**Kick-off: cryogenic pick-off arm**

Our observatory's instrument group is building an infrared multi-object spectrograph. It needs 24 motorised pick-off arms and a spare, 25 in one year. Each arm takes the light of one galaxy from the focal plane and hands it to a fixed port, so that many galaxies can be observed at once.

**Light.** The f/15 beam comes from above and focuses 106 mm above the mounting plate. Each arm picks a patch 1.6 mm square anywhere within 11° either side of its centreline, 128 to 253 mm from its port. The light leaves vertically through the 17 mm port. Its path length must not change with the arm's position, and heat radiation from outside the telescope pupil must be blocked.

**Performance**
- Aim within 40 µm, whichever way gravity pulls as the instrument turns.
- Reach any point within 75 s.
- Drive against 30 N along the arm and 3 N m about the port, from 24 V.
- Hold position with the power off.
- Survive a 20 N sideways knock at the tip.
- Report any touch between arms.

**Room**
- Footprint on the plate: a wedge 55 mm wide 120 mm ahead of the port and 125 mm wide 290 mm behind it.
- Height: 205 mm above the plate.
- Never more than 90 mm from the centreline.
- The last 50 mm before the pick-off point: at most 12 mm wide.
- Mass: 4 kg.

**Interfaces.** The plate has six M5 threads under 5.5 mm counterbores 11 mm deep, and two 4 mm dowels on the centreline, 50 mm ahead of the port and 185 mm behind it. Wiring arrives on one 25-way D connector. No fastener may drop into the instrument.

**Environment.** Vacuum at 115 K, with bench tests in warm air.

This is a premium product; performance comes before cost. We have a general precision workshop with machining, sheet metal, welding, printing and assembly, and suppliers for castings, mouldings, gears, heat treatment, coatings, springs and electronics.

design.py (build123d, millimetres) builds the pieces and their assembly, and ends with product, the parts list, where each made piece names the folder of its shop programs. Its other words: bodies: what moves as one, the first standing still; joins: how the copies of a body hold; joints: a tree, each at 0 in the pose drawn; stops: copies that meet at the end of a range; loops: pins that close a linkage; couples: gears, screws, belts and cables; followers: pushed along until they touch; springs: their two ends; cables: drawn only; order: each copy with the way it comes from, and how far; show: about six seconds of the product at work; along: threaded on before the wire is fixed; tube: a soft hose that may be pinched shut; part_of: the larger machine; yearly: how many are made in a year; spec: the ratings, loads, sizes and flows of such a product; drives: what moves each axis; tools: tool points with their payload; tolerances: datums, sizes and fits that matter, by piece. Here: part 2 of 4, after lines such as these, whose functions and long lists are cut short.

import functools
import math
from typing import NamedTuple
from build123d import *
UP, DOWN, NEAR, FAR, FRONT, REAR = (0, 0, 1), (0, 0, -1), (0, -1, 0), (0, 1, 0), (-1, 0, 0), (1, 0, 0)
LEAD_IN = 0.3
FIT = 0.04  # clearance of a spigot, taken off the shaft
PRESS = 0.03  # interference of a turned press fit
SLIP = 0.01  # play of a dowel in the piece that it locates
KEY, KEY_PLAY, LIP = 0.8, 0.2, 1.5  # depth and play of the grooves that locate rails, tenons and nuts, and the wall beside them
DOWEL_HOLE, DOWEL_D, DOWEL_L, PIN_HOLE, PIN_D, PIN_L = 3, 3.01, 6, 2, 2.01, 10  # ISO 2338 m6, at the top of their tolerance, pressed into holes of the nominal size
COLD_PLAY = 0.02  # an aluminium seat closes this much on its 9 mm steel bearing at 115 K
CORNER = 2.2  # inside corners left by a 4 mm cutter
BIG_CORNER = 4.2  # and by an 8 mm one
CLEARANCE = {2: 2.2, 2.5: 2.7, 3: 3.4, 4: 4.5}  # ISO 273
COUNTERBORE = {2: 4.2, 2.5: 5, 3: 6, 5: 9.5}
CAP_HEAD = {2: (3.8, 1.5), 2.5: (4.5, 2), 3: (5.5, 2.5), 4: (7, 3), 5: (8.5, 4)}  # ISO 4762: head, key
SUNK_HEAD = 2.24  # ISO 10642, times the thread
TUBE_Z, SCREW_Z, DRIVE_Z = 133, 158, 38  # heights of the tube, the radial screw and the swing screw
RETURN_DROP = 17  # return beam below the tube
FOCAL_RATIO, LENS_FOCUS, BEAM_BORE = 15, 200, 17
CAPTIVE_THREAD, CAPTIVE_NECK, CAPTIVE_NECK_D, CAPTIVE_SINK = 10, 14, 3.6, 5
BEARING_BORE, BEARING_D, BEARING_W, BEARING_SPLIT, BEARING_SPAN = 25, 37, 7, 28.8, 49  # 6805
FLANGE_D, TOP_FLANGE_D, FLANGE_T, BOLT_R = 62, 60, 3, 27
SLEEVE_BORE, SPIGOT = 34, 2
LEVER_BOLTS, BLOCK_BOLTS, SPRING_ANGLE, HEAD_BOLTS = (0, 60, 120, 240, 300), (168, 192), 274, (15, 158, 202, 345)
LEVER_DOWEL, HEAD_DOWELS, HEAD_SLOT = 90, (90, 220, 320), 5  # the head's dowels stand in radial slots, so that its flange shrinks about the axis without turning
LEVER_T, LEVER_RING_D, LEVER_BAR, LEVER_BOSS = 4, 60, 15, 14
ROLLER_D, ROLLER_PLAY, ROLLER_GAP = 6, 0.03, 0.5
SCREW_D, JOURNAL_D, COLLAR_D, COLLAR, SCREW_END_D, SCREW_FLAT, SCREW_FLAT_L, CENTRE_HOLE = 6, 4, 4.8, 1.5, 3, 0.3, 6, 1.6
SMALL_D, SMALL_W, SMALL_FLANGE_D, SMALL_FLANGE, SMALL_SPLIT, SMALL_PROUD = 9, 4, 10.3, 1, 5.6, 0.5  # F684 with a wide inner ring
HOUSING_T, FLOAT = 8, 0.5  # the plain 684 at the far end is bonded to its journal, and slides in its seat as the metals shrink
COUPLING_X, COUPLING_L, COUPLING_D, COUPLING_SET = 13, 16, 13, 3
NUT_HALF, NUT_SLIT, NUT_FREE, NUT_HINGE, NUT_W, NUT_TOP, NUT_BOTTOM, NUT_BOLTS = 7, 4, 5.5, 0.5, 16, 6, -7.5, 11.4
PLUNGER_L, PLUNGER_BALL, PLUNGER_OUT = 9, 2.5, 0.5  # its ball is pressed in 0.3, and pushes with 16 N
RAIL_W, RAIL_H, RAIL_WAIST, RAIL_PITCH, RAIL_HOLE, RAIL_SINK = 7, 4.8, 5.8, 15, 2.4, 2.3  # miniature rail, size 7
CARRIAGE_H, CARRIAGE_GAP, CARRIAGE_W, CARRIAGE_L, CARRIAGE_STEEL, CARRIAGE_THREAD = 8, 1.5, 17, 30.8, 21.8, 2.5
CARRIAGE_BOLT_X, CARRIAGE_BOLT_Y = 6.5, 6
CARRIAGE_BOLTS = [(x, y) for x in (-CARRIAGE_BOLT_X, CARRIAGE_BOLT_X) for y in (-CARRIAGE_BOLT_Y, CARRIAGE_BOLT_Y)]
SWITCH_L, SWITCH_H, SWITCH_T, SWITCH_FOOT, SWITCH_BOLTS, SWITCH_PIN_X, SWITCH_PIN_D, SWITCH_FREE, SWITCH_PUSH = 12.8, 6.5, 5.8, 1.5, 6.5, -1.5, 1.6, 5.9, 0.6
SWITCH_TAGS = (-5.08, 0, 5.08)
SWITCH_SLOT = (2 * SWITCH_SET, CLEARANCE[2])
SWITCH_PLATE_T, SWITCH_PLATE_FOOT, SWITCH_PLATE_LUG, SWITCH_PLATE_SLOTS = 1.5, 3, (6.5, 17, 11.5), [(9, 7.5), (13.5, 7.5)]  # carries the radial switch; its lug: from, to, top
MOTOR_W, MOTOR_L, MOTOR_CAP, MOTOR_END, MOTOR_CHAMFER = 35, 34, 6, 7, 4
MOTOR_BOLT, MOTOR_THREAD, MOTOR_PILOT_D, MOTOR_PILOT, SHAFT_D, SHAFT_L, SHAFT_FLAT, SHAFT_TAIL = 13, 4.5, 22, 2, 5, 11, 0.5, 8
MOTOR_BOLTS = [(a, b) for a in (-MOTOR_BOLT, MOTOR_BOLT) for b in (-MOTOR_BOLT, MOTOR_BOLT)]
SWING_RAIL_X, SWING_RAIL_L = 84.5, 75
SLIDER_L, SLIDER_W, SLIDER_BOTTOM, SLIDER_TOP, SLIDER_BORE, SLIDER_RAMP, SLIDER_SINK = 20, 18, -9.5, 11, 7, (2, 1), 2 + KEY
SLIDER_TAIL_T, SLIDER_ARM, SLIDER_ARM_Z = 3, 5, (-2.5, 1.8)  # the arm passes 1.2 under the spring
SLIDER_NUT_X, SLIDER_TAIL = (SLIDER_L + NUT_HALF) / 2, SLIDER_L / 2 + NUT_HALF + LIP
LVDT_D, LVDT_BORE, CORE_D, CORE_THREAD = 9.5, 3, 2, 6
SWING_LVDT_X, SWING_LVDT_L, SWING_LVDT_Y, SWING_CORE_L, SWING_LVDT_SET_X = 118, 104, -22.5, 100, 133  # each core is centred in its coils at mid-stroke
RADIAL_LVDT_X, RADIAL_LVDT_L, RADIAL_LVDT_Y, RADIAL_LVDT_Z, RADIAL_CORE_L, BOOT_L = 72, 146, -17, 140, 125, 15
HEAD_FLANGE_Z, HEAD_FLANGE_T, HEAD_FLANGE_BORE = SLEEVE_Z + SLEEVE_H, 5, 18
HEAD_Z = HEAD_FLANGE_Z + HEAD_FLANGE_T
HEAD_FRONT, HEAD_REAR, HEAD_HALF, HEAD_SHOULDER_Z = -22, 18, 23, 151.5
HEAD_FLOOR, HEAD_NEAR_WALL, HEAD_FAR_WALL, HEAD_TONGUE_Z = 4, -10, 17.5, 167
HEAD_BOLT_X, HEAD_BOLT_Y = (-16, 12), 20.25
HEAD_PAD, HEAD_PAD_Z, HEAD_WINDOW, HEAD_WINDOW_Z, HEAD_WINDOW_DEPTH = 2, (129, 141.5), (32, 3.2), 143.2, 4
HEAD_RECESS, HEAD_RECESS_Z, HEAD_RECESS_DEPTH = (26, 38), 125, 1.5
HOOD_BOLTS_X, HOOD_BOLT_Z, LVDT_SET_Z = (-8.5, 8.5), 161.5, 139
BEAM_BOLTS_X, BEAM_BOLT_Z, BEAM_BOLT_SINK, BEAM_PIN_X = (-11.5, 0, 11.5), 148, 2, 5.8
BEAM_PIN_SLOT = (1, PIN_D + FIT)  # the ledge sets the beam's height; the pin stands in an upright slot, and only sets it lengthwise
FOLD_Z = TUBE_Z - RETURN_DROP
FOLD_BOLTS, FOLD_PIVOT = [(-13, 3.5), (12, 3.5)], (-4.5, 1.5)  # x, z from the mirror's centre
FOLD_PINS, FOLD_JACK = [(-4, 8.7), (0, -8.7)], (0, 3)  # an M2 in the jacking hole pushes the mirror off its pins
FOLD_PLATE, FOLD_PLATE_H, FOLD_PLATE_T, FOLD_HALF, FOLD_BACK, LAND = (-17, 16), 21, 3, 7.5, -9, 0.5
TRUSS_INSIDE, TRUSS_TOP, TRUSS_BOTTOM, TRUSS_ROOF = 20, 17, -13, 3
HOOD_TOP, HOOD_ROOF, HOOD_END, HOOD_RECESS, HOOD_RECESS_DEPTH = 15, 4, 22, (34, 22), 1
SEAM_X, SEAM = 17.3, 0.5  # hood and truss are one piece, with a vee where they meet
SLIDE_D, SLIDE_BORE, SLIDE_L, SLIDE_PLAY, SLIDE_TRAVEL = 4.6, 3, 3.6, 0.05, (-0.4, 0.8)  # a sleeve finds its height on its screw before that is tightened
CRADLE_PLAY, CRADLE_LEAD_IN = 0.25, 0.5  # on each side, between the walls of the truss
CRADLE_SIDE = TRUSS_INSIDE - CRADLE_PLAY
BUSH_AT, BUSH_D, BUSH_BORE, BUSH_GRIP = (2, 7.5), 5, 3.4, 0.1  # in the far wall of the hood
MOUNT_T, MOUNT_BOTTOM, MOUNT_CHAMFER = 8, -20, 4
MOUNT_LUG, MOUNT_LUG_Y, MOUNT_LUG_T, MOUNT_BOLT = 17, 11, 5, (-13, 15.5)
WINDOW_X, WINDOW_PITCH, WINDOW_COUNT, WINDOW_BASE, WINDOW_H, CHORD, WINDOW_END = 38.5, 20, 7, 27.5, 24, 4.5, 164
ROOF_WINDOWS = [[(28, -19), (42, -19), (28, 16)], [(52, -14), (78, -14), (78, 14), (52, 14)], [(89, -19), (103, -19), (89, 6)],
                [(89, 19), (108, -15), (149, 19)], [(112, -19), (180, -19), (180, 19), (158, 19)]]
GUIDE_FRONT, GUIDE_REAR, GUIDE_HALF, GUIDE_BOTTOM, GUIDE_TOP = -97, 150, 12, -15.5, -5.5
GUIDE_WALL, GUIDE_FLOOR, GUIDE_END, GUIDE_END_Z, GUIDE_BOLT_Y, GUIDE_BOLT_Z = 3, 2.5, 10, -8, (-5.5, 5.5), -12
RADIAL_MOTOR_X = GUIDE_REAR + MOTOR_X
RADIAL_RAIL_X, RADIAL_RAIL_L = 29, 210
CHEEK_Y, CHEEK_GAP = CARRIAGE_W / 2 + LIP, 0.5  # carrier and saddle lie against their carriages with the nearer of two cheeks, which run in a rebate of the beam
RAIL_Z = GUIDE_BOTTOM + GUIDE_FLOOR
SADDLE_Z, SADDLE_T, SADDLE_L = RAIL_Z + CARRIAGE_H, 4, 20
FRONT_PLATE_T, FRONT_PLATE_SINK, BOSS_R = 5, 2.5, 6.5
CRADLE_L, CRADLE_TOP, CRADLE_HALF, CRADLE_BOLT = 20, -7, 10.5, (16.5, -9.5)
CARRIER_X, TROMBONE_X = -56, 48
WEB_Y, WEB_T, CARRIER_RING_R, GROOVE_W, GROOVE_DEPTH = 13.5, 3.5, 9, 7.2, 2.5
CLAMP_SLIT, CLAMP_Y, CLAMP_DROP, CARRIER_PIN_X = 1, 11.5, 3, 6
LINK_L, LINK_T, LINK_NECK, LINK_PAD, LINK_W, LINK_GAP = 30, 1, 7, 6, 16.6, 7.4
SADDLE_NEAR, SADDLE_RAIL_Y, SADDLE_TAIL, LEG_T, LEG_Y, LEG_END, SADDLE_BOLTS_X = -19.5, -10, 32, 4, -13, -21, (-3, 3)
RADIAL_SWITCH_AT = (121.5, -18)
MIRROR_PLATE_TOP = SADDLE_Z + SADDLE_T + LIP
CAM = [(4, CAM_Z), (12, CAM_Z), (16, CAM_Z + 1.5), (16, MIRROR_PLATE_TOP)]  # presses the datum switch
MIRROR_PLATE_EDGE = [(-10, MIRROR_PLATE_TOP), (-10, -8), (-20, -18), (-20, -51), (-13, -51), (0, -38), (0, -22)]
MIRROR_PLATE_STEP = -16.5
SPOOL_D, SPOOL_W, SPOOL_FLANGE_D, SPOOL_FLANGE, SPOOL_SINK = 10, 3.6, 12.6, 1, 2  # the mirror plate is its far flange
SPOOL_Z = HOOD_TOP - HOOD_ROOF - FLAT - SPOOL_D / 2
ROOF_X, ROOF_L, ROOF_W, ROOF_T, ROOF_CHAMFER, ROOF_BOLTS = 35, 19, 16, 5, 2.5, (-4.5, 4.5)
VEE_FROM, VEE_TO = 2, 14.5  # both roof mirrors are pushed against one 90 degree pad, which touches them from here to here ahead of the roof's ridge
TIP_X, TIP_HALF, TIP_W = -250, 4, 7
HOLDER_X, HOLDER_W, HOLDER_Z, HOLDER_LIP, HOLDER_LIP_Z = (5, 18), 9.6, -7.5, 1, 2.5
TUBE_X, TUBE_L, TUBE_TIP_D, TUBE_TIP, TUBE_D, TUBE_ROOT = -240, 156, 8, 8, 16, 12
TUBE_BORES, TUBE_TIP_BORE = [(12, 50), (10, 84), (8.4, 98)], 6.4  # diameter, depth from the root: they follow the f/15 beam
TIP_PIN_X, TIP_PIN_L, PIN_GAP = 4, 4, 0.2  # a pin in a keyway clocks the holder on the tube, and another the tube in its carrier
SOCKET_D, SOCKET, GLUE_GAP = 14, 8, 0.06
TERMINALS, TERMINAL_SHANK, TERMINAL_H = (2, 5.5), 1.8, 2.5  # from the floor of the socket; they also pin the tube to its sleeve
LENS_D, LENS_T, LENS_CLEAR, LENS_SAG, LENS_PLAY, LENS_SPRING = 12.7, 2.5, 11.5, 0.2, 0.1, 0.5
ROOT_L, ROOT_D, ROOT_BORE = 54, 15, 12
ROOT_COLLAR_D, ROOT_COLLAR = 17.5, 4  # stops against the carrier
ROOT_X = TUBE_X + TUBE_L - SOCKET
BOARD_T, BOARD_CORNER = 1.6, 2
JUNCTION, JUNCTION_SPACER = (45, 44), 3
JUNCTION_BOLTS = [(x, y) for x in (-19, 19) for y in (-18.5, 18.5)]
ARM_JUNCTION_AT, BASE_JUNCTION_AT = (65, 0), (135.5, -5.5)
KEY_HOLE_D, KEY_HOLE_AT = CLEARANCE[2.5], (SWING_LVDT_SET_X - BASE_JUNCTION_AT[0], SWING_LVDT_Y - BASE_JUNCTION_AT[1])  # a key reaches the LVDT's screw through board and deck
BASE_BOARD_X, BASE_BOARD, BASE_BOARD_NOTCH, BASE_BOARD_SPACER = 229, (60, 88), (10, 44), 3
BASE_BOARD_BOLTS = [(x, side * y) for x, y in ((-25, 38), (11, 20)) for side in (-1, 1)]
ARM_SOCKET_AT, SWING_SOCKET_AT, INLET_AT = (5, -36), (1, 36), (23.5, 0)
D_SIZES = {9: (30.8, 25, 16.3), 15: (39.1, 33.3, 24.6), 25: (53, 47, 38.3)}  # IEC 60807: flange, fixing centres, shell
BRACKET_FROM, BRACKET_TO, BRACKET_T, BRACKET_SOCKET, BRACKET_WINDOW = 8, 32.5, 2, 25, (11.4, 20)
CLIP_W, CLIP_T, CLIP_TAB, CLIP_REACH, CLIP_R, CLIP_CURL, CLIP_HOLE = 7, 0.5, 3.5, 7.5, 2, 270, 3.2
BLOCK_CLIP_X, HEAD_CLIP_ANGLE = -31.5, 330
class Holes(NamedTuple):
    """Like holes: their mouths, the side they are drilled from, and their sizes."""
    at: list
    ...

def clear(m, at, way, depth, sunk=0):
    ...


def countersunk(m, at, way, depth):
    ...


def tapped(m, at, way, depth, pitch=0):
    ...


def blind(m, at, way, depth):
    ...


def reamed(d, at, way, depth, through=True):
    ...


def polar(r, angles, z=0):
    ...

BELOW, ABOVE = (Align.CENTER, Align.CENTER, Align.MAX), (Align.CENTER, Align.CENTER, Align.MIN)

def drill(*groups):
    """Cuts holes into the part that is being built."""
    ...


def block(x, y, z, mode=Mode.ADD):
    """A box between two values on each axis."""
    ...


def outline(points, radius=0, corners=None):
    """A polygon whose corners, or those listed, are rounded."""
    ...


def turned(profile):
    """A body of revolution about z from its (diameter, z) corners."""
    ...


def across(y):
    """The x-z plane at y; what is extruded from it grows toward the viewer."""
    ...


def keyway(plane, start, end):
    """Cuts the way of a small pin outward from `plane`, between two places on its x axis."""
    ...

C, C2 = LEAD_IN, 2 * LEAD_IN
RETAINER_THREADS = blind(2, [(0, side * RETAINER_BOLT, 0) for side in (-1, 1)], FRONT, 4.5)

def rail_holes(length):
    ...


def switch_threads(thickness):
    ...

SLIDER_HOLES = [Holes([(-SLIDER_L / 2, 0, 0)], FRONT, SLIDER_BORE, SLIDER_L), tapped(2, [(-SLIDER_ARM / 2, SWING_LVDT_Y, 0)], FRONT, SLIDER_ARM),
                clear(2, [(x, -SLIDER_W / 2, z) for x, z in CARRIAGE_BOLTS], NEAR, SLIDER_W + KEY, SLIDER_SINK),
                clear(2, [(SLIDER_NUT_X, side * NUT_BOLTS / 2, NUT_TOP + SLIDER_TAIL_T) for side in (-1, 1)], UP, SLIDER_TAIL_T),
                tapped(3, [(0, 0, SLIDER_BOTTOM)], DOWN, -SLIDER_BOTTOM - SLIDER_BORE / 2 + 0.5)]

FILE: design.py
def make_slider():
    x, y, arm, reach = SLIDER_L / 2, SLIDER_W / 2, SLIDER_ARM / 2, SWING_LVDT_Y - SLIDER_ARM / 2
    with BuildPart() as slider:
        extrude(Plane.XY.offset(SLIDER_BOTTOM) * outline([(-x, -y), (x - SLIDER_RAMP[0], -y), (x, SLIDER_RAMP[1] - y), (x, y + KEY), (-x, y + KEY)]), SLIDER_TOP - SLIDER_BOTTOM, UP)
        block((x, SLIDER_TAIL), (SLIDER_RAMP[1] - y, y + KEY), (NUT_TOP - KEY, NUT_TOP + SLIDER_TAIL_T))
        block((x, x + NUT_HALF + KEY_PLAY), (-SLIDER_W, SLIDER_W), (NUT_TOP - KEY, NUT_TOP), Mode.SUBTRACT)
        edge = [(-arm, reach), (arm, reach), (arm, -y), (2 * arm, -y), (2 * arm, 0), (-2 * arm, 0), (-2 * arm, -y), (-arm, -y)]
        extrude(Plane.XY.offset(SLIDER_ARM_Z[0]) * outline(edge, CORNER, [(arm, -y), (-arm, -y)]), SLIDER_ARM_Z[1] - SLIDER_ARM_Z[0], UP)
        drill(*SLIDER_HOLES)
    return slider.part


# ---------------------------------------------------------------- head and truss

HEAD_FEET = [(x, side * HEAD_BOLT_Y) for x in HEAD_BOLT_X for side in (-1, 1)]
HEAD_SPIGOT_D = BEARING_D - KEY_PLAY  # stands clear in the sleeve, and leaves the centring to the dowels
HEAD_FLANGE_OUTSIDE = [(HEAD_SPIGOT_D - C2, -SPIGOT), (HEAD_SPIGOT_D, C - SPIGOT), (HEAD_SPIGOT_D, 0), (FLANGE_D - C2, 0), (FLANGE_D, C), (FLANGE_D, HEAD_FLANGE_T - C), (FLANGE_D - C2, HEAD_FLANGE_T)]
HEAD_FLANGE_HOLES = [clear(3, polar(BOLT_R, HEAD_BOLTS), DOWN, HEAD_FLANGE_T), countersunk(3, [(x, y, 0) for x, y in HEAD_FEET], DOWN, HEAD_FLANGE_T),
                     tapped(3, polar(BOLT_R, [HEAD_CLIP_ANGLE]), DOWN, HEAD_FLANGE_T)]
HEAD_SLOT_DEPTH = DOWEL_L - FLANGE_T + 0.5


def make_head_flange():
    with BuildPart() as flange:
        add(turned(HEAD_FLANGE_OUTSIDE + [(HEAD_FLANGE_BORE, HEAD_FLANGE_T), (HEAD_FLANGE_BORE, -SPIGOT)]))
        with BuildSketch():
            with Locations(*[Location(at, angle) for at, angle in zip(polar(BOLT_R, HEAD_DOWELS), HEAD_DOWELS)]):
                SlotOverall(HEAD_SLOT, DOWEL_D + SLIP)
        extrude(amount=HEAD_SLOT_DEPTH, mode=Mode.SUBTRACT)
        drill(*HEAD_FLANGE_HOLES)
    return flange.part


HEAD_WALL, HEAD_PAD_Y = HEAD_HALF + HEAD_NEAR_WALL, -HEAD_HALF - HEAD_PAD
HEAD_HOLES = [blind(3, [(x, y, 0) for x, y in HEAD_FEET], DOWN, 6), Holes([(0, 0, 0)], DOWN, BEAM_BORE, HEAD_FLOOR),
              blind(2.5, [(x, HEAD_BOLT_Y, HEAD_SHOULDER_Z - HEAD_Z) for x in HEAD_BOLT_X], UP, 9.5),
              reamed(LVDT_D, [(HEAD_FRONT, RADIAL_LVDT_Y, RADIAL_LVDT_Z - HEAD_Z)], FRONT, HEAD_REAR - HEAD_FRONT),
              tapped(4, [(x, -TRUSS_INSIDE, HOOD_BOLT_Z - HEAD_Z) for x in HOOD_BOLTS_X], NEAR, TRUSS_INSIDE - GUIDE_HALF),
              clear(2.5, [(x, -HEAD_HALF, BEAM_BOLT_Z - HEAD_Z) for x in BEAM_BOLTS_X], NEAR, HEAD_HALF - GUIDE_HALF, BEAM_BOLT_SINK),
              tapped(3, [(x, HEAD_PAD_Y, LVDT_SET_Z - HEAD_Z) for x in HOOD_BOLTS_X], NEAR, 5),
              clear(2.5, [(x, -HEAD_HALF, FOLD_Z + z - HEAD_Z) for x, z in FOLD_BOLTS], NEAR, HEAD_WALL),
              clear(4, [(FOLD_PIVOT[0], -HEAD_HALF, FOLD_Z + FOLD_PIVOT[1] - HEAD_Z)], NEAR, HEAD_WALL),
              reamed(PIN_HOLE, [(x, -HEAD_HALF, FOLD_Z + z - HEAD_Z) for x, z in FOLD_PINS], NEAR, HEAD_WALL),
              tapped(2, [(FOLD_JACK[0], -HEAD_HALF, FOLD_Z + FOLD_JACK[1] - HEAD_Z)], NEAR, HEAD_WALL),
              reamed(PIN_HOLE, [(BEAM_PIN_X, -HEAD_HALF, BEAM_BOLT_Z - HEAD_Z)], NEAR, HEAD_HALF - GUIDE_HALF)]


def make_head_block():
    ledge, shoulder, tongue, middle = SCREW_Z + GUIDE_BOTTOM - HEAD_Z, HEAD_SHOULDER_Z - HEAD_Z, HEAD_TONGUE_Z - HEAD_Z, (HEAD_FRONT + HEAD_REAR) / 2
    section = [(-HEAD_HALF, 0), (HEAD_HALF, 0), (HEAD_HALF, shoulder), (HEAD_FAR_WALL, shoulder), (HEAD_FAR_WALL, HEAD_FLOOR), (HEAD_NEAR_WALL, HEAD_FLOOR),
               (HEAD_NEAR_WALL, ledge), (-GUIDE_HALF, ledge), (-GUIDE_HALF, tongue), (-TRUSS_INSIDE, tongue), (-TRUSS_INSIDE, shoulder), (-HEAD_HALF, shoulder)]
    with BuildPart() as head:
        extrude(Plane.YZ.offset(HEAD_FRONT) * outline(section), HEAD_REAR - HEAD_FRONT, REAR)
        with BuildSketch(across(-HEAD_HALF)):
            with Locations((middle, sum(HEAD_PAD_Z) / 2 - HEAD_Z)):
                RectangleRounded(HEAD_WINDOW[0], HEAD_PAD_Z[1] - HEAD_PAD_Z[0], 2)
        extrude(amount=HEAD_PAD)
        with BuildSketch(across(-HEAD_HALF)):
            with Locations((middle, HEAD_WINDOW_Z - HEAD_Z)):
                SlotOverall(*HEAD_WINDOW)
        extrude(amount=-HEAD_WINDOW_DEPTH, mode=Mode.SUBTRACT)
        with BuildSketch(across(HEAD_HALF)):
            with Locations((middle, HEAD_RECESS_Z - HEAD_Z)):
                RectangleRounded(HEAD_RECESS[0] - 4, HEAD_RECESS[1], BIG_CORNER)
        extrude(amount=HEAD_RECESS_DEPTH, mode=Mode.SUBTRACT)
        drill(*HEAD_HOLES)
    return head.part


MOUNT_X = RADIAL_MOTOR_X - MOUNT_T
HOOD_BOTTOM = HEAD_SHOULDER_Z - SCREW_Z
TRUSS_HOLES = [clear(2.5, [(x, HEAD_BOLT_Y, HOOD_BOTTOM) for x in HEAD_BOLT_X], DOWN, HOOD_TOP - HOOD_BOTTOM),
               tapped(2.5, [(ARM_JUNCTION_AT[0] + x, y, TRUSS_TOP) for x, y in JUNCTION_BOLTS], UP, TRUSS_ROOF),
               clear(4, [(x, -HEAD_HALF, HOOD_BOLT_Z - SCREW_Z) for x in HOOD_BOLTS_X], NEAR, HEAD_HALF - TRUSS_INSIDE),
               reamed(BUSH_D, [(BUSH_AT[0], HEAD_HALF, BUSH_AT[1])], FAR, HEAD_HALF - HEAD_FAR_WALL)]


def side_window(k):
    """The k-th triangle of the lattice; they point up and down in turn, and the last one is cut short."""
    x, half = WINDOW_X + k * WINDOW_PITCH, WINDOW_BASE / 2
    foot, rise = (TRUSS_TOP - CHORD, -WINDOW_H) if k % 2 else (TRUSS_BOTTOM + CHORD, WINDOW_H)
    rear = [(WINDOW_END, foot), (WINDOW_END, foot + rise * (x + half - WINDOW_END) / half)] if x + half > WINDOW_END else [(x + half, foot)]
    return outline([(x - half, foot), *rear, (x, foot + rise)], CORNER)


def make_truss():
    with BuildPart() as truss:
        block((HEAD_FRONT, HEAD_REAR), (-HEAD_HALF, HEAD_HALF), (HOOD_BOTTOM, HOOD_TOP))
        block((HEAD_REAR, MOUNT_X), (-HEAD_HALF, HEAD_HALF), (TRUSS_BOTTOM, TRUSS_TOP))
        block((HEAD_FRONT, WINDOW_X), (-TRUSS_INSIDE, HEAD_FAR_WALL), (TRUSS_BOTTOM, HOOD_TOP - HOOD_ROOF), Mode.SUBTRACT)
        with BuildSketch(Plane.XY.offset(TRUSS_BOTTOM)):
            with Locations((HOOD_END, 0)):
                RectangleRounded(MOUNT_X, 2 * TRUSS_INSIDE, BIG_CORNER, align=(Align.MIN, Align.CENTER))
        extrude(amount=TRUSS_TOP - TRUSS_ROOF - TRUSS_BOTTOM, mode=Mode.SUBTRACT)
        with BuildSketch(Plane.XY.offset(HOOD_TOP)):
            with Locations(((HEAD_FRONT + HEAD_REAR) / 2, 0)):
                RectangleRounded(*HOOD_RECESS, CORNER)
        extrude(amount=-HOOD_RECESS_DEPTH, mode=Mode.SUBTRACT)
        with BuildSketch(Plane.XZ):
            add([side_window(k) for k in range(WINDOW_COUNT)])
            with Locations((GUIDE_REAR + CRADLE_BOLT[0] + sum(SLIDE_TRAVEL) / 2, CRADLE_BOLT[1])):
                SlotCenterToCenter(SLIDE_TRAVEL[1] - SLIDE_TRAVEL[0], SLIDE_D + SLIDE_PLAY)
        extrude(amount=HEAD_HALF, both=True, mode=Mode.SUBTRACT)
        with BuildSketch(Plane.XY.offset(TRUSS_TOP)):
            add([outline(window, CORNER) for window in ROOF_WINDOWS])
        extrude(amount=-TRUSS_ROOF, mode=Mode.SUBTRACT)
        with BuildSketch(Plane.XY.offset(HOOD_BOTTOM)):
            with Locations((SEAM_X, -HEAD_HALF), (SEAM_X, HEAD_HALF)):
                RegularPolygon(SEAM, 4)
        extrude(amount=HOOD_TOP - HOOD_BOTTOM, mode=Mode.SUBTRACT)
        drill(*TRUSS_HOLES)
    return truss.part


SLIDE_OUTSIDE = [(SLIDE_D - C2, 0), (SLIDE_D, C), (SLIDE_D, SLIDE_L)]


def make_truss_sleeve():
    return turned(SLIDE_OUTSIDE + [(SLIDE_BORE, SLIDE_L), (SLIDE_BORE, 0)])


MOUNT_HOLES = [reamed(MOTOR_PILOT_D, [(MOUNT_T, 0, 0)], REAR, MOUNT_T), clear(3, [(0, y, z) for y, z in MOTOR_BOLTS], FRONT, MOUNT_T),
               clear(3, [(MOUNT_BOLT[0], side * MOUNT_BOLT[1], CRADLE_TOP + MOUNT_LUG_T) for side in (-1, 1)], UP, MOUNT_LUG_T)]


def make_motor_mount():
    """Its two lugs slide in between the walls of the truss, and sit on the cradle."""
    with BuildPart() as mount:
        with BuildSketch(Plane.YZ) as plate:
            with Locations((0, (MOUNT_BOTTOM + TRUSS_TOP) / 2)):
                Rectangle(2 * HEAD_HALF, TRUSS_TOP - MOUNT_BOTTOM)
            chamfer(plate.vertices(), MOUNT_CHAMFER)
        extrude(amount=MOUNT_T)
        for side in (-1, 1):
            block((-MOUNT_LUG, 0), (side * MOUNT_LUG_Y, side * (TRUSS_INSIDE - 2 * FIT)), (CRADLE_TOP, CRADLE_TOP + MOUNT_LUG_T))
        drill(*MOUNT_HOLES)
    return mount.part


# ---------------------------------------------------------------- radial stage

GUIDE_HOLES = [tapped(2, [(RADIAL_RAIL_X + x, 0, RAIL_Z) for x in rail_holes(RADIAL_RAIL_L)], UP, GUIDE_FLOOR),
               tapped(2.5, [(x, -GUIDE_HALF, BEAM_BOLT_Z - SCREW_Z) for x in BEAM_BOLTS_X], NEAR, GUIDE_WALL),
               tapped(2, [(RADIAL_SWITCH_AT[0] + x, GUIDE_HALF, RADIAL_SWITCH_AT[1] + z) for x, z in SWITCH_PLATE_SLOTS], FAR, GUIDE_WALL),
               *[blind(2.5, [(x, y, GUIDE_BOLT_Z) for y in GUIDE_BOLT_Y], way, 6.5) for x, way in ((GUIDE_FRONT, FRONT), (GUIDE_REAR, REAR))]]
CHEEK_Z = SADDLE_Z - LIP
REBATE_Y, REBATE_Z = CHEEK_Y + CHEEK_GAP, CHEEK_Z - CHEEK_GAP


def make_guide_beam():
    inside = GUIDE_HALF - GUIDE_WALL
    with BuildPart() as beam:
        block((GUIDE_FRONT, GUIDE_REAR), (-GUIDE_HALF, GUIDE_HALF), (GUIDE_BOTTOM, GUIDE_TOP))
        block((GUIDE_FRONT, GUIDE_REAR), (-inside, inside), (GUIDE_END_Z, GUIDE_TOP), Mode.SUBTRACT)
        block((GUIDE_FRONT, GUIDE_REAR), (-REBATE_Y, REBATE_Y), (REBATE_Z, GUIDE_TOP), Mode.SUBTRACT)
        with BuildSketch(Plane.XY.offset(RAIL_Z + KEY)):
            with Locations(((GUIDE_FRONT + GUIDE_REAR) / 2, 0)):
                RectangleRounded(GUIDE_REAR - GUIDE_FRONT - 2 * GUIDE_END, 2 * inside, BIG_CORNER)
        extrude(amount=GUIDE_TOP - RAIL_Z, mode=Mode.SUBTRACT)
        with BuildSketch(Plane.XY.offset(RAIL_Z)):
            with Locations((RADIAL_RAIL_X, KEY_PLAY / 2)):
                SlotCenterToCenter(RADIAL_RAIL_L + 1, RAIL_W + KEY_PLAY)
        extrude(amount=KEY, mode=Mode.SUBTRACT)
        with BuildSketch(across(-GUIDE_HALF)):
            with Locations((BEAM_PIN_X, BEAM_BOLT_Z - SCREW_Z)):
                SlotCenterToCenter(*BEAM_PIN_SLOT, rotation=90)
        extrude(amount=-GUIDE_WALL, mode=Mode.SUBTRACT)
        chamfer(beam.faces().sort_by(Axis.Y)[0].inner_wires()[0].edges(), LEAD_IN)
        drill(*GUIDE_HOLES)
    return beam.part


def make_switch_plate(holes=True):
    """The switch lies on its foot, below the beam; its slotted lug lies on the beam's far wall."""
    (lug, end, top), front, foot = SWITCH_PLATE_LUG, -SWITCH_L / 2, SWITCH_PLATE_FOOT
    with BuildPart() as plate:
        with BuildSketch():
            add(outline([(front, -foot), (lug, -foot), (end, foot), (end, top), (lug, top), (lug, foot), (front, foot)], 1))
            with Locations(*SWITCH_PLATE_SLOTS):
                SlotCenterToCenter(*SWITCH_SLOT, rotation=90, mode=Mode.SUBTRACT)
        extrude(amount=SWITCH_PLATE_T)
        if holes:
            drill(switch_threads(SWITCH_PLATE_T))
    return plate.part


FRONT_PLATE_HOLES = [reamed(SMALL_D + COLD_PLAY, [(-FRONT_PLATE_T, 0, 0)], FRONT, FRONT_PLATE_T), clear(2.5, [(-FRONT_PLATE_T, y, GUIDE_BOLT_Z) for y in GUIDE_BOLT_Y], FRONT, FRONT_PLATE_T, FRONT_PLATE_SINK)]


def make_front_plate():
    side = [(GUIDE_HALF, GUIDE_BOTTOM), (GUIDE_HALF, GUIDE_TOP), (BOSS_R, GUIDE_TOP), (BOSS_R, 0)]
    with BuildPart() as plate:
        with BuildSketch(Plane.YZ):
            add(outline(side + [(-y, z) for y, z in side[::-1]], CORNER, [(BOSS_R, GUIDE_TOP), (-BOSS_R, GUIDE_TOP)]))
            Circle(BOSS_R)
        extrude(amount=-FRONT_PLATE_T)
        drill(*FRONT_PLATE_HOLES)
    return plate.part


CRADLE_HOLES = [reamed(SMALL_D + COLD_PLAY, [(0, 0, 0)], FRONT, HOUSING_T), clear(2.5, [(0, y, GUIDE_BOLT_Z) for y in GUIDE_BOLT_Y], FRONT, CRADLE_L),
                *[blind(2.5, [(CRADLE_BOLT[0], way[1] * CRADLE_SIDE, CRADLE_BOLT[1])], way, 5.5) for way in (NEAR, FAR)],
                tapped(3, [(MOUNT_X + MOUNT_BOLT[0] - GUIDE_REAR, side * MOUNT_BOLT[1], CRADLE_TOP) for side in (-1, 1)], UP, CRADLE_TOP - GUIDE_BOTTOM), RETAINER_THREADS]


def make_bearing_cradle():
    with BuildPart() as cradle:
        block((0, CRADLE_L), (-CRADLE_SIDE, CRADLE_SIDE), (GUIDE_BOTTOM, CRADLE_TOP))
        chamfer(cradle.edges().filter_by(Axis.X).group_by(Axis.Z)[-1], CRADLE_LEAD_IN)
        block((0, HOUSING_T), (-CRADLE_HALF, CRADLE_HALF), (CRADLE_TOP, BOSS_R))
        drill(*CRADLE_HOLES)
    return cradle.part


SADDLE_TOP, CARRIER_Z = SADDLE_Z + SADDLE_T, TUBE_Z - SCREW_Z
SADDLE_SCREWS = clear(2, [(x, y, SADDLE_TOP) for x, y in CARRIAGE_BOLTS], UP, SADDLE_T)
CARRIER_BORE = reamed(ROOT_D, [(-SADDLE_L / 2, 0, CARRIER_Z)], FRONT, SADDLE_L)
CLAMP_Z, NEAR_CHEEK, FAR_CHEEK = CARRIER_Z - CLAMP_DROP, -CARRIAGE_W / 2, CARRIAGE_W / 2 + KEY_PLAY
CARRIER_HOLES = [SADDLE_SCREWS, CARRIER_BORE, clear(2.5, [(0, CLAMP_Y, CARRIER_Z - CARRIER_RING_R)], DOWN, CARRIER_RING_R - CLAMP_DROP),
                 blind(2.5, [(0, CLAMP_Y, CLAMP_Z + CLAMP_SLIT / 2)], DOWN, 6.3),
                 reamed(PIN_HOLE, [(CARRIER_PIN_X, WEB_Y + WEB_T, CARRIER_Z)], FAR, WEB_Y + WEB_T - ROOT_D / 2 + 0.5)]


def cheeks():
    for y in ((-CHEEK_Y, NEAR_CHEEK), (FAR_CHEEK, CHEEK_Y)):
        block((-SADDLE_L / 2, SADDLE_L / 2), y, (CHEEK_Z, SADDLE_Z))


def make_tube_carrier():
    low, high, back = CARRIER_Z - CARRIER_RING_R, CARRIER_Z + CARRIER_RING_R, WEB_Y + WEB_T
    edge = [(0, low), (back, low), (back, SADDLE_TOP), (-CHEEK_Y, SADDLE_TOP), (-CHEEK_Y, SADDLE_Z), (WEB_Y, SADDLE_Z), (WEB_Y, high), (0, high)]
    with BuildPart() as carrier:
        with BuildSketch(Plane.YZ):
            add(outline(edge, CORNER, [(WEB_Y, high)]))
            with Locations((0, CARRIER_Z)):
                Circle(CARRIER_RING_R)
            with Locations((0, CLAMP_Z)):
                Rectangle(back, CLAMP_SLIT, align=(Align.MIN, Align.CENTER), mode=Mode.SUBTRACT)
            Circle(GROOVE_W / 2, mode=Mode.SUBTRACT)
        extrude(amount=SADDLE_L / 2, both=True)
        cheeks()
        drill(*CARRIER_HOLES)
    return carrier.part


SADDLE_MIDDLE, SADDLE_FAR, CORE_Z = SADDLE_Z + SADDLE_T / 2, WEB_Y + KEY, RADIAL_LVDT_Z - SCREW_Z
SADDLE_HOLES = [SADDLE_SCREWS, blind(2, [(x, SADDLE_FAR, SADDLE_MIDDLE) for x in SADDLE_BOLTS_X], FAR, 6), tapped(2, [(SADDLE_TAIL, RADIAL_LVDT_Y, CORE_Z)], REAR, LEG_T)]


def make_trombone_saddle():
    x = SADDLE_L / 2
    edge = [(-x, SADDLE_NEAR), (SADDLE_TAIL, SADDLE_NEAR), (SADDLE_TAIL, SADDLE_RAIL_Y), (x, SADDLE_RAIL_Y), (x, SADDLE_FAR), (-x, SADDLE_FAR)]
    with BuildPart() as saddle:
        extrude(Plane.XY.offset(SADDLE_Z) * outline(edge, BIG_CORNER, [(x, SADDLE_RAIL_Y)]), SADDLE_T, UP)
        block((SADDLE_TAIL - LEG_T, SADDLE_TAIL), (SADDLE_NEAR, LEG_Y), (LEG_END, SADDLE_Z))
        block((-x, x), (-GROOVE_W / 2, GROOVE_W / 2), (SADDLE_TOP - GROOVE_DEPTH, SADDLE_TOP), Mode.SUBTRACT)
        cheeks()
        drill(*SADDLE_HOLES)
    return saddle.part


ROOF_PLACES = [Location((ROOF_X - TROMBONE_X, 0, CARRIER_Z - drop), (0, angle, 0)) for drop, angle in ((0, -135), (RETURN_DROP, -45))]
ROOF_SCREWS = [(p.X, p.Z) for p in ((place * Pos(x, 0, -ROOF_T / 2)).position for place in ROOF_PLACES for x in ROOF_BOLTS)]
MIRROR_PLATE_HOLES = [clear(2, [(x, SADDLE_FAR, SADDLE_MIDDLE) for x in SADDLE_BOLTS_X], NEAR, WEB_T - KEY), clear(2, [(x, ROOF_W / 2, z) for x, z in ROOF_SCREWS], NEAR, WEB_Y + WEB_T - ROOF_W / 2),
                      tapped(2.5, [(0, WEB_Y, SPOOL_Z)], NEAR, WEB_T)]

def make_mirror_plate():
    """The lower flank of its groove lies against the saddle's underside, and so sets the height of the cam and the angle of the roof."""
    ridge_x, ridge_z = ROOF_X - TROMBONE_X + RETURN_DROP / 2, CARRIER_Z - RETURN_DROP / 2
    flank = [(ridge_x - VEE_FROM, VEE_FROM), (ridge_x - VEE_TO, VEE_TO), (MIRROR_PLATE_EDGE[2][0], VEE_TO)]
    r = SPOOL_FLANGE_D / 2
    lug = [(r, MIRROR_PLATE_TOP), (r, SPOOL_Z + r), (-r, SPOOL_Z + r), (-r, MIRROR_PLATE_TOP)]
    with BuildPart() as plate:
        extrude(across(ROOF_W / 2) * outline(MIRROR_PLATE_EDGE + CAM + lug, CORNER, [MIRROR_PLATE_EDGE[1], MIRROR_PLATE_EDGE[-1], CAM[0], *lug]), WEB_Y + WEB_T - ROOF_W / 2, FAR)
        block((-SADDLE_TAIL, SADDLE_TAIL), (0, WEB_Y), (MIRROR_PLATE_STEP, SPOOL_Z + r), Mode.SUBTRACT)
        extrude(across(ROOF_W / 2) * outline([(x, ridge_z + z) for x, z in flank] + [(x, ridge_z - z) for x, z in flank[::-1]]), KEY, NEAR)
        with BuildSketch(across(SADDLE_FAR)):
            with Locations((0, SADDLE_MIDDLE + KEY_PLAY / 2)):
                SlotCenterToCenter(SADDLE_L + 1, SADDLE_T + KEY_PLAY)
        extrude(amount=KEY, mode=Mode.SUBTRACT)
        drill(*MIRROR_PLATE_HOLES)
    return plate.part


SPOOL_L = SPOOL_W + SPOOL_FLANGE
SPOOL_OUTSIDE = [(SPOOL_D, 0), (SPOOL_D, SPOOL_W), (SPOOL_FLANGE_D - C2, SPOOL_W), (SPOOL_FLANGE_D, SPOOL_W + C), (SPOOL_FLANGE_D, SPOOL_L)]
SPOOL_HOLE = clear(2.5, [(0, 0, SPOOL_L)], UP, SPOOL_L, SPOOL_SINK)


def make_cable_spool():
    """Stands still; the cable slides on its dry film. To climb the flange, the cable would need 2.6 of slack, and it is bonded with 0.3."""
    with BuildPart() as spool:
        add(turned([(0, 0), *SPOOL_OUTSIDE, (0, SPOOL_L)]))
        drill(SPOOL_HOLE)
    return spool.part


LINK_TOP = NUT_TOP + LINK_T
LINK_HOLES = [clear(2, [(0, side * CARRIAGE_BOLT_Y, SADDLE_TOP) for side in (-1, 1)], DOWN, LINK_TOP - SADDLE_TOP), clear(2, [(LINK_L, side * NUT_BOLTS / 2, NUT_TOP) for side in (-1, 1)], DOWN, LINK_T)]


def make_nut_link():
    """Stiff along the screw and soft in height, so that the nut can follow the screw. Two lips straddle the nut's fixed half, which is screwed fast against the inner one."""
    pad, seat, wide, neck = LINK_PAD / 2, NUT_HALF / 2 + LIP, LINK_W / 2, LINK_NECK / 2
    side = [(-pad, wide), (pad, wide), (pad, neck), (LINK_L - seat, neck), (LINK_L - seat, wide), (LINK_L + seat, wide)]
    edge = [(x, -y) for x, y in side] + side[::-1]
    with BuildPart() as link:
        extrude(Plane.XY.offset(NUT_TOP) * outline(edge, CORNER, [p for p in edge if abs(p[1]) == neck]), LINK_T, UP)
        for start, end in ((-seat, -NUT_HALF / 2), (NUT_HALF / 2 + KEY_PLAY, seat)):
            block((LINK_L + start, LINK_L + end), (-wide, wide), (NUT_TOP - KEY, NUT_TOP))
        for y in (-1, 1):
            block((-pad, pad), (y * LINK_GAP / 2, y * wide), (SADDLE_TOP, NUT_TOP))
        drill(*LINK_HOLES)
    return link.part


# ---------------------------------------------------------------- optics

TUBE_OUTSIDE = [(TUBE_TIP_D + PRESS - C2, 0), (TUBE_TIP_D + PRESS, C), (TUBE_TIP_D + PRESS, TUBE_TIP), (TUBE_D, TUBE_L - TUBE_ROOT), (TUBE_D, TUBE_L)]
LENS_SEAT = TUBE_L - SOCKET - LENS_SPRING - LENS_T
TUBE_SEATS = [(SOCKET_D + C2, TUBE_L), (SOCKET_D, TUBE_L - C), (SOCKET_D, TUBE_L - SOCKET), (LENS_D + LENS_PLAY, TUBE_L - SOCKET), (LENS_D + LENS_PLAY, LENS_SEAT), (TUBE_BORES[0][0], LENS_SEAT)]
DRILL_POINT = 0.3  # height of a 118 degree point, times the diameter
TUBE_HOLES = [reamed(PIN_HOLE, [(0, TUBE_D / 2, TUBE_L - SOCKET + z) for z in TERMINALS], FAR, (TUBE_D - SOCKET_D) / 2 + 0.5)]
TIP_KEYWAY = (0, TIP_PIN_X + PIN_GAP)


def make_taper_tube():
    steps = []
    for (d, depth), (smaller, _) in zip(TUBE_BORES, TUBE_BORES[1:] + [(TUBE_TIP_BORE, 0)]):
        steps += [(d, TUBE_L - depth), (smaller, TUBE_L - depth - DRILL_POINT * (d - smaller))]
    with BuildPart() as tube:
        add(turned(TUBE_OUTSIDE + TUBE_SEATS + steps + [(TUBE_TIP_BORE, 0)]))
        keyway(Plane((0, 0, 0), UP, REAR), *TIP_KEYWAY)
        drill(*TUBE_HOLES)
    return tube.part


ROOT_SHOULDER, ROOT_SHANK = CARRIER_X - SADDLE_L / 2 - ROOT_X, ROOT_D - FIT / 2
ROOT_OUTSIDE = [(SOCKET_D - GLUE_GAP - C2, 0), (SOCKET_D - GLUE_GAP, C), (SOCKET_D - GLUE_GAP, SOCKET), (ROOT_D, SOCKET), (ROOT_D, ROOT_SHOULDER - ROOT_COLLAR),
                (ROOT_COLLAR_D, ROOT_SHOULDER - ROOT_COLLAR), (ROOT_COLLAR_D, ROOT_SHOULDER), (ROOT_SHANK, ROOT_SHOULDER), (ROOT_SHANK, ROOT_L - C), (ROOT_SHANK - C2, ROOT_L)]
ROOT_HOLES = [reamed(PIN_HOLE + PRESS, [(0, SOCKET_D / 2, z) for z in TERMINALS], FAR, (SOCKET_D - ROOT_BORE) / 2 + 0.5)]
ROOT_KEYWAY = (CARRIER_X + CARRIER_PIN_X - ROOT_X - PIN_GAP, ROOT_L)


def make_root_sleeve():
    """Holds the lens, and insulates the tube so that it can sense a collision."""
    with BuildPart() as sleeve:
        add(turned(ROOT_OUTSIDE + [(ROOT_BORE, ROOT_L), (ROOT_BORE, 0)]))
        keyway(Plane((0, 0, 0), UP, FAR), *ROOT_KEYWAY)
        drill(*ROOT_HOLES)
    return sleeve.part


HOLDER_HOLES = [Holes([(HOLDER_X[1], 0, 0)], REAR, TUBE_TIP_BORE, HOLDER_X[1] - HOLDER_X[0], counterbore=(TUBE_TIP_D, TUBE_TIP)),
                reamed(PIN_HOLE, [(TUBE_X + TIP_PIN_X - TIP_X, 0, HOLDER_Z)], DOWN, -HOLDER_Z - TUBE_TIP_D / 2 + 0.5)]


def make_tip_holder():
    """Pressed on the tube, bare metal on bare metal, so that a touch on it is sensed too."""
    front = -TIP_HALF - HOLDER_LIP
    with BuildPart() as holder:
        with BuildSketch(Plane.YZ.offset(front)):
            Circle(HOLDER_W / 2)
            Rectangle(HOLDER_W, -HOLDER_Z, align=(Align.CENTER, Align.MAX))
        extrude(amount=HOLDER_X[1] - front)
        block((-TIP_HALF, HOLDER_X[0]), (-HOLDER_W, HOLDER_W), (-TIP_HALF, HOLDER_W), Mode.SUBTRACT)
        block((front, -TIP_HALF), (-HOLDER_W, HOLDER_W), (HOLDER_LIP_Z, HOLDER_W), Mode.SUBTRACT)
        drill(*HOLDER_HOLES)
    return holder.part


def make_tip_mirror(skin=0):
    """`skin` is the stock on a mirror's face before it is fly-cut."""
    a, b, more = TIP_HALF, TIP_HALF - LAND, skin * math.sqrt(2)
    with BuildPart() as prism:
        extrude(Plane.XZ * outline([(-a, -a), (b, -a), (b, more - b), (more - b, b), (-a, b)]), TIP_W / 2, both=True)
    return prism.part


ROOF_HOLES = [blind(2, [(x, ROOF_W / 2, -ROOF_T / 2) for x in ROOF_BOLTS], FAR, 6)]


def make_roof_mirror(skin=0):
    with BuildPart() as slab:
        block((-ROOF_L / 2, ROOF_L / 2), (-ROOF_W / 2, ROOF_W / 2), (-ROOF_T, skin))
        chamfer(slab.edges().filter_by(Axis.Y).group_by(Axis.Z)[0], ROOF_CHAMFER)
        drill(*ROOF_HOLES)
    return slab.part


FOLD_HOLES = [tapped(2.5, [(x, HEAD_NEAR_WALL, z) for x, z in FOLD_BOLTS], NEAR, FOLD_PLATE_T), blind(4, [(FOLD_PIVOT[0], HEAD_NEAR_WALL, FOLD_PIVOT[1])], NEAR, 8.5),
              reamed(PIN_D + SLIP, [(x, HEAD_NEAR_WALL, z) for x, z in FOLD_PINS[:1]], NEAR, FOLD_PLATE_T)]
FOLD_FORK = (FOLD_PINS[1][1] + C, -FOLD_PLATE_H / 2 - PIN_D)  # the lower pin stands in a fork, which takes up the error in the pins' pitch


def make_fold_mirror(skin=0):
    a, b, more = FOLD_HALF, FOLD_HALF - LAND, skin * math.sqrt(2)
    with BuildPart() as prism:
        block(FOLD_PLATE, (HEAD_NEAR_WALL, HEAD_NEAR_WALL + FOLD_PLATE_T), (-FOLD_PLATE_H / 2, FOLD_PLATE_H / 2))
        extrude(across(a) * outline([(FOLD_BACK, -a), (more - a, -a), (b, b - more), (b, a), (FOLD_BACK, a)]), a - HEAD_NEAR_WALL, NEAR)
        with BuildSketch(across(HEAD_NEAR_WALL)):
            with Locations((FOLD_PINS[1][0], sum(FOLD_FORK) / 2)):
                SlotCenterToCenter(FOLD_FORK[0] - FOLD_FORK[1], PIN_D + SLIP, rotation=90)
        extrude(amount=-FOLD_PLATE_T, mode=Mode.SUBTRACT)
        drill(*FOLD_HOLES)
    return prism.part


# ---------------------------------------------------------------- boards, brackets and clips

def make_junction_board():
    with BuildPart() as board:
        with BuildSketch():
            RectangleRounded(*JUNCTION, BOARD_CORNER)
            with Locations(*JUNCTION_BOLTS):
                Circle(CLEARANCE[2.5] / 2, mode=Mode.SUBTRACT)
            with Locations(KEY_HOLE_AT):
                Circle(KEY_HOLE_D / 2, mode=Mode.SUBTRACT)
        extrude(amount=BOARD_T)
    return board.part


def base_board_outline():
    x, y, (deep, wide) = BASE_BOARD[0] / 2, BASE_BOARD[1] / 2, BASE_BOARD_NOTCH
    side = [(x, y), (-x, y), (-x, wide / 2), (deep - x, wide / 2)]
    return outline(side + [(a, -b) for a, b in side[::-1]], BOARD_CORNER)


BASE_SOCKETS = [(15, Location(ARM_SOCKET_AT)), (15, Location(SWING_SOCKET_AT, 180)), (25, Location(INLET_AT, 90))]


def d_bolts(ways):
    return [(side * D_SIZES[ways][1] / 2, 0) for side in (-1, 1)]


BASE_SOCKET_BOLTS = [(p.X, p.Y) for p in ((place * Location(bolt)).position for ways, place in BASE_SOCKETS for bolt in d_bolts(ways))]


def make_base_board():
    with BuildPart() as board:
        with BuildSketch():
            add(base_board_outline())
            with Locations(*BASE_BOARD_BOLTS, *BASE_SOCKET_BOLTS):
                Circle(CLIP_HOLE / 2, mode=Mode.SUBTRACT)
        extrude(amount=BOARD_T)
    return board.part


BRACKET_BOLTS = [(MOTOR_BOLT, side * MOTOR_BOLT) for side in (-1, 1)]
BRACKET_SOCKET_BOLTS = [(BRACKET_SOCKET, x) for x, _ in d_bolts(9)]


def make_plug_bracket():
    with BuildPart() as bracket:
        with BuildSketch():
            with Locations(((BRACKET_FROM + BRACKET_TO) / 2, 0)):
                RectangleRounded(BRACKET_TO - BRACKET_FROM, MOTOR_W, BOARD_CORNER)
            with Locations((BRACKET_SOCKET, 0)):
                RectangleRounded(*BRACKET_WINDOW, BOARD_CORNER, mode=Mode.SUBTRACT)
            with Locations(*BRACKET_BOLTS, *BRACKET_SOCKET_BOLTS):
                Circle(CLIP_HOLE / 2, mode=Mode.SUBTRACT)
        extrude(amount=BRACKET_T)
    return bracket.part


def make_cable_clip():
    with BuildPart() as clip:
        with BuildSketch():
            Circle(CLIP_TAB)
            Rectangle(CLIP_REACH, CLIP_W, align=(Align.MIN, Align.CENTER))
            Circle(CLIP_HOLE / 2, mode=Mode.SUBTRACT)
        extrude(amount=CLIP_T)
        revolve(clip.faces().sort_by(Axis.X)[-1], Axis((CLIP_REACH, 0, CLIP_T + CLIP_R), NEAR), CLIP_CURL)
    return clip.part


# ---------------------------------------------------------------- bought parts

def hex_socket(key, top, depth):
    with BuildSketch(Plane.XY.offset(top)) as socket:
        RegularPolygon(key / 2, 6, major_radius=False)
    extrude(socket.sketch, -depth, mode=Mode.SUBTRACT)


def shank(d, length):
    return [(0, -length), (0.76 * d, -length), (d, 0.12 * d - length), (d, 0)]


@functools.cache
def make_cap_screw(d, length):
    head, key = CAP_HEAD[d]
    with BuildPart() as screw:
        add(turned(shank(d, length) + [(head, 0), (head, 0.9 * d), (head - 0.16 * d, d), (0, d)]))
        hex_socket(key, d, 0.55 * d)
    return screw.part


@functools.cache
def make_button_screw(d, length):
    head, high, key = {2.5: (4.7, 1.4, 1.5), 3: (5.7, 1.65, 2), 4: (7.6, 2.2, 2.5)}[d]
    with BuildPart() as screw:
        with BuildSketch(Plane.XZ):
            with BuildLine():
                Polyline((0.2 * head, high), (0, high), *[(x / 2, z) for x, z in shank(d, length)], (head / 2, 0), (head / 2, 0.15 * high))
                RadiusArc((head / 2, 0.15 * high), (0.2 * head, high), -0.6 * head)
            make_face()
        revolve(axis=Axis.Z)
        hex_socket(key, high, 0.7 * high)
    return screw.part


@functools.cache
def make_sunk_screw(d, length):
    with BuildPart() as screw:
        add(turned(shank(d, length)[:-1] + [(d, (d - SUNK_HEAD * d) / 2), (SUNK_HEAD * d, 0), (0, 0)]))
        hex_socket({2: 1.3, 3: 2}[d], 0, 0.44 * d)
    return screw.part


@functools.cache
def make_set_screw(d, length):
    with BuildPart() as screw:
        add(turned(shank(d, length) + [(0, 0)]))
        hex_socket(d / 2, 0, 0.52 * d)
    return screw.part


def make_spring_plunger():
    with BuildPart() as plunger:
        add(make_set_screw(4, PLUNGER_L))
        with Locations((0, 0, PLUNGER_BALL / 2 - PLUNGER_L - PLUNGER_OUT)):
            Sphere(PLUNGER_BALL / 2)
    return plunger.part


def make_terminal():
    """Its collar seats on z = 0."""
    d = PIN_HOLE + PRESS
    return turned([(0, -TERMINAL_SHANK), (d - 0.4, -TERMINAL_SHANK), (d, 0.2 - TERMINAL_SHANK), (d, 0), (2.8, 0), (2.8, 0.5), (1, 0.5), (1, TERMINAL_H - 0.5),
                   (1.8, TERMINAL_H - 0.5), (1.8, TERMINAL_H), (0, TERMINAL_H)])


def make_captive_screw():
    head, key, top = *CAP_HEAD[5], CAPTIVE_THREAD + CAPTIVE_NECK
    with BuildPart() as screw:
        add(turned([(0, 0), (4, 0), (5, 0.5), (5, CAPTIVE_THREAD), (CAPTIVE_NECK_D, CAPTIVE_THREAD + 0.7), (CAPTIVE_NECK_D, top), (head, top), (head, top + 4.5), (head - 1, top + 5), (0, top + 5)]))
        hex_socket(key, top + 5, 3)
    return screw.part


def make_thin_nut(d):
    flats, high = {4: (7, 2), 6: (10, 3)}[d]
    with BuildPart() as nut:
        with BuildSketch():
            RegularPolygon(flats / 2, 6, major_radius=False)
        extrude(amount=high)
        add(turned([(d, 0), (flats, 0), (1.16 * flats, 0.2 * high), (1.16 * flats, 0.8 * high), (flats, high), (d, high)]), mode=Mode.INTERSECT)
    return nut.part


def make_ring(bore, d, length):
    return turned([(bore, 0), (d, 0), (d, length), (bore, length)])


def make_pin(d, length, end):
    return turned([(0, 0), (d - 2 * end, 0), (d, end), (d, length - end), (d - 2 * end, length), (0, length)])


PIVOT_BALLS, SMALL_BALLS = (BEARING_SPLIT, BEARING_W / 2, 3.5), (SMALL_SPLIT, SMALL_FLANGE - SMALL_W / 2, 1.6)
FLOATING_BALLS = (SMALL_SPLIT, SMALL_W / 2, SMALL_BALLS[2])


def bearing_ring(profile, seat, split, middle, ball, mode):
    with BuildPart() as ring:
        add(turned(profile))
        corners = ring.edges().filter_by(GeomType.CIRCLE).filter_by(lambda edge: abs(2 * edge.radius - seat) < 0.01).sort_by(Axis.Z)
        chamfer(corners[:1] if seat == SMALL_D else corners, C if seat > SMALL_D else C / 2)
        with Locations((0, 0, middle)):
            Torus(split / 2 + ball / 4, ball / 2 + 0.01 * (mode == Mode.SUBTRACT), mode=mode)
    return ring.part


def make_pivot_outer_ring():
    return bearing_ring([(BEARING_SPLIT + 0.1, C), (BEARING_D - 3.8, C), (BEARING_D - 3.8, 0), (BEARING_D, 0), (BEARING_D, BEARING_W),
                         (BEARING_D - 3.8, BEARING_W), (BEARING_D - 3.8, BEARING_W - C), (BEARING_SPLIT + 0.1, BEARING_W - C)], BEARING_D, *PIVOT_BALLS, Mode.ADD)


def make_pivot_inner_ring():
    return bearing_ring([(BEARING_BORE, 0), (BEARING_SPLIT, 0), (BEARING_SPLIT, BEARING_W), (BEARING_BORE, BEARING_W)], BEARING_BORE, *PIVOT_BALLS, Mode.SUBTRACT)


def make_small_outer_ring():
    """The flange's seat lies on z = 0, the ring below it."""
    low = SMALL_FLANGE - SMALL_W
    return bearing_ring([(SMALL_SPLIT + 0.1, low), (SMALL_D, low), (SMALL_D, 0), (SMALL_FLANGE_D, 0), (SMALL_FLANGE_D, SMALL_FLANGE), (SMALL_SPLIT + 0.1, SMALL_FLANGE)], SMALL_D, *SMALL_BALLS, Mode.ADD)


def make_small_inner_ring():
    low, high = SMALL_FLANGE - SMALL_W - SMALL_PROUD, SMALL_FLANGE + SMALL_PROUD
    return bearing_ring([(JOURNAL_D, low), (SMALL_SPLIT, low), (SMALL_SPLIT, high), (JOURNAL_D, high)], JOURNAL_D, *SMALL_BALLS, Mode.SUBTRACT)


def make_floating_outer_ring():
    return bearing_ring([(SMALL_SPLIT + 0.1, 0), (SMALL_D, 0), (SMALL_D, SMALL_W), (SMALL_SPLIT + 0.1, SMALL_W)], SMALL_D, *FLOATING_BALLS, Mode.ADD)


def make_floating_inner_ring():
    return bearing_ring([(JOURNAL_D, 0), (SMALL_SPLIT, 0), (SMALL_SPLIT, SMALL_W), (JOURNAL_D, SMALL_W)], JOURNAL_D, *FLOATING_BALLS, Mode.SUBTRACT)


def make_cam_follower():
    with BuildPart() as follower:
        add(turned([(0, 5), (3, 5), (3, 0), (4.5, 0), (4.5, -ROLLER_GAP), (ROLLER_D, -ROLLER_GAP), (ROLLER_D, -ROLLER_GAP - LEVER_T), (0, -ROLLER_GAP - LEVER_T)]))
        hex_socket(1.5, 1.5 - ROLLER_GAP - LEVER_T, 1.5)
    return follower.part


COUPLING_HOLES = [tapped(3, [(-COUPLING_D / 2, 0, z)], FRONT, COUPLING_D / 2) for z in (COUPLING_SET + 1, COUPLING_L - COUPLING_SET)]


def make_coupling():
    half = COUPLING_L / 2
    with BuildPart() as coupling:
        add(turned([(SCREW_END_D, 0), (COUPLING_D - C2, 0), (COUPLING_D, C), (COUPLING_D, COUPLING_L - C), (COUPLING_D - C2, COUPLING_L), (SHAFT_D, COUPLING_L), (SHAFT_D, half - 0.5), (SCREW_END_D, half - 0.5)]))
        for k in range(4):
            block((-COUPLING_D, COUPLING_D), ((-1) ** k * COUPLING_D, (-1) ** k * -SHAFT_D * 0.7), (half - 1.3 + k, half - 0.9 + k), Mode.SUBTRACT)
        drill(*COUPLING_HOLES)
    return coupling.part


def motor_section(chamfer_size):
    with BuildSketch() as section:
        Rectangle(MOTOR_W, MOTOR_W)
        chamfer(section.vertices(), chamfer_size)
    return section.sketch


MOTOR_HOLES = [tapped(3, [(x, y, 0) for x, y in MOTOR_BOLTS], UP, MOTOR_THREAD), tapped(3, [(x, y, -MOTOR_L) for x, y in MOTOR_BOLTS], DOWN, MOTOR_THREAD + 1)]


def make_motor_caps():
    with BuildPart() as caps:
        extrude(motor_section(MOTOR_CHAMFER - 1), -MOTOR_CAP)
        Cylinder(MOTOR_PILOT_D / 2 - FIT / 2, MOTOR_PILOT, align=ABOVE)
        extrude(Plane.XY.offset(-MOTOR_L) * motor_section(MOTOR_CHAMFER - 1), MOTOR_END)
        drill(*MOTOR_HOLES, Holes([(0, 0, MOTOR_PILOT)], UP, SHAFT_D + 0.1, MOTOR_PILOT + MOTOR_L), Holes([(0, 0, -MOTOR_L)], DOWN, 2 * SHAFT_D + 3, 1.5))
    return caps.part


def make_motor_stator():
    with BuildPart() as stator:
        extrude(Plane.XY.offset(-MOTOR_CAP) * motor_section(MOTOR_CHAMFER + 1), MOTOR_CAP + MOTOR_END - MOTOR_L)
        drill(Holes([(0, 0, -MOTOR_CAP)], UP, MOTOR_PILOT_D - 2, MOTOR_L - MOTOR_CAP - MOTOR_END))
    return stator.part


def make_motor_rotor():
    tail, low, high = -MOTOR_L - SHAFT_TAIL, MOTOR_END + 1 - MOTOR_L, -MOTOR_CAP - 1
    with BuildPart() as rotor:
        add(turned([(0, tail), (SHAFT_D - C2, tail), (SHAFT_D, tail + C), (SHAFT_D, low), (MOTOR_PILOT_D - 2.3, low), (MOTOR_PILOT_D - 2.3, high),
                    (SHAFT_D, high), (SHAFT_D, SHAFT_L - C), (SHAFT_D - C2, SHAFT_L), (0, SHAFT_L)]))
        block((-SHAFT_D, SHAFT_FLAT - SHAFT_D / 2), (-SHAFT_D, SHAFT_D), (MOTOR_PILOT + 1, SHAFT_L), Mode.SUBTRACT)
    return rotor.part


def rail_section(play):
    w, waist, h = RAIL_W / 2 + play, RAIL_WAIST / 2 + play, RAIL_H
    side = [(w, 0), (w, 0.45 * h), (waist, 0.58 * h), (waist, 0.68 * h), (w, 0.8 * h), (w, h + play)]
    return Plane.YZ * outline(side + [(-y, z) for y, z in side[::-1]])


SWING_RAIL_HOLES = tapped(3, [(x, 0, 0) for x in rail_holes(SWING_RAIL_L)], DOWN, RAIL_H)
RADIAL_RAIL_HOLES = Holes([(x, 0, RAIL_H) for x in rail_holes(RADIAL_RAIL_L)], UP, RAIL_HOLE, RAIL_H, counterbore=(COUNTERBORE[2], RAIL_SINK))


def make_rail(length, holes):
    with BuildPart() as rail:
        extrude(rail_section(0), length / 2, both=True)
        drill(holes)
    return rail.part


CARRIAGE_HOLES = [tapped(2, [(x, y, CARRIAGE_H) for x, y in CARRIAGE_BOLTS], UP, CARRIAGE_THREAD)]


def make_carriage():
    with BuildPart() as carriage:
        with Locations((0, 0, CARRIAGE_GAP)):
            Box(CARRIAGE_STEEL, CARRIAGE_W, CARRIAGE_H - CARRIAGE_GAP, align=ABOVE)
            Box(CARRIAGE_L, CARRIAGE_W - 0.5, CARRIAGE_H - CARRIAGE_GAP - 0.3, align=ABOVE)
        extrude(rail_section(0.05), CARRIAGE_L, both=True, mode=Mode.SUBTRACT)
        drill(*CARRIAGE_HOLES)
    return carriage.part


def make_switch_case():
    top = SWITCH_H - SWITCH_FOOT
    with BuildPart() as case:
        block((-SWITCH_L / 2, SWITCH_L / 2), (-SWITCH_FOOT, top), (0, SWITCH_T))
        for x in SWITCH_TAGS:
            block((x - 0.25, x + 0.25), (-SWITCH_FOOT - 3.5, -SWITCH_FOOT), (SWITCH_T / 2 - 0.6, SWITCH_T / 2 + 0.6))
        drill(Holes([(side * SWITCH_BOLTS / 2, 0, SWITCH_T) for side in (-1, 1)], UP, 2.05, SWITCH_T), Holes([(SWITCH_PIN_X, top, SWITCH_T / 2)], FAR, SWITCH_PIN_D + 0.1, 1.9))
    return case.part
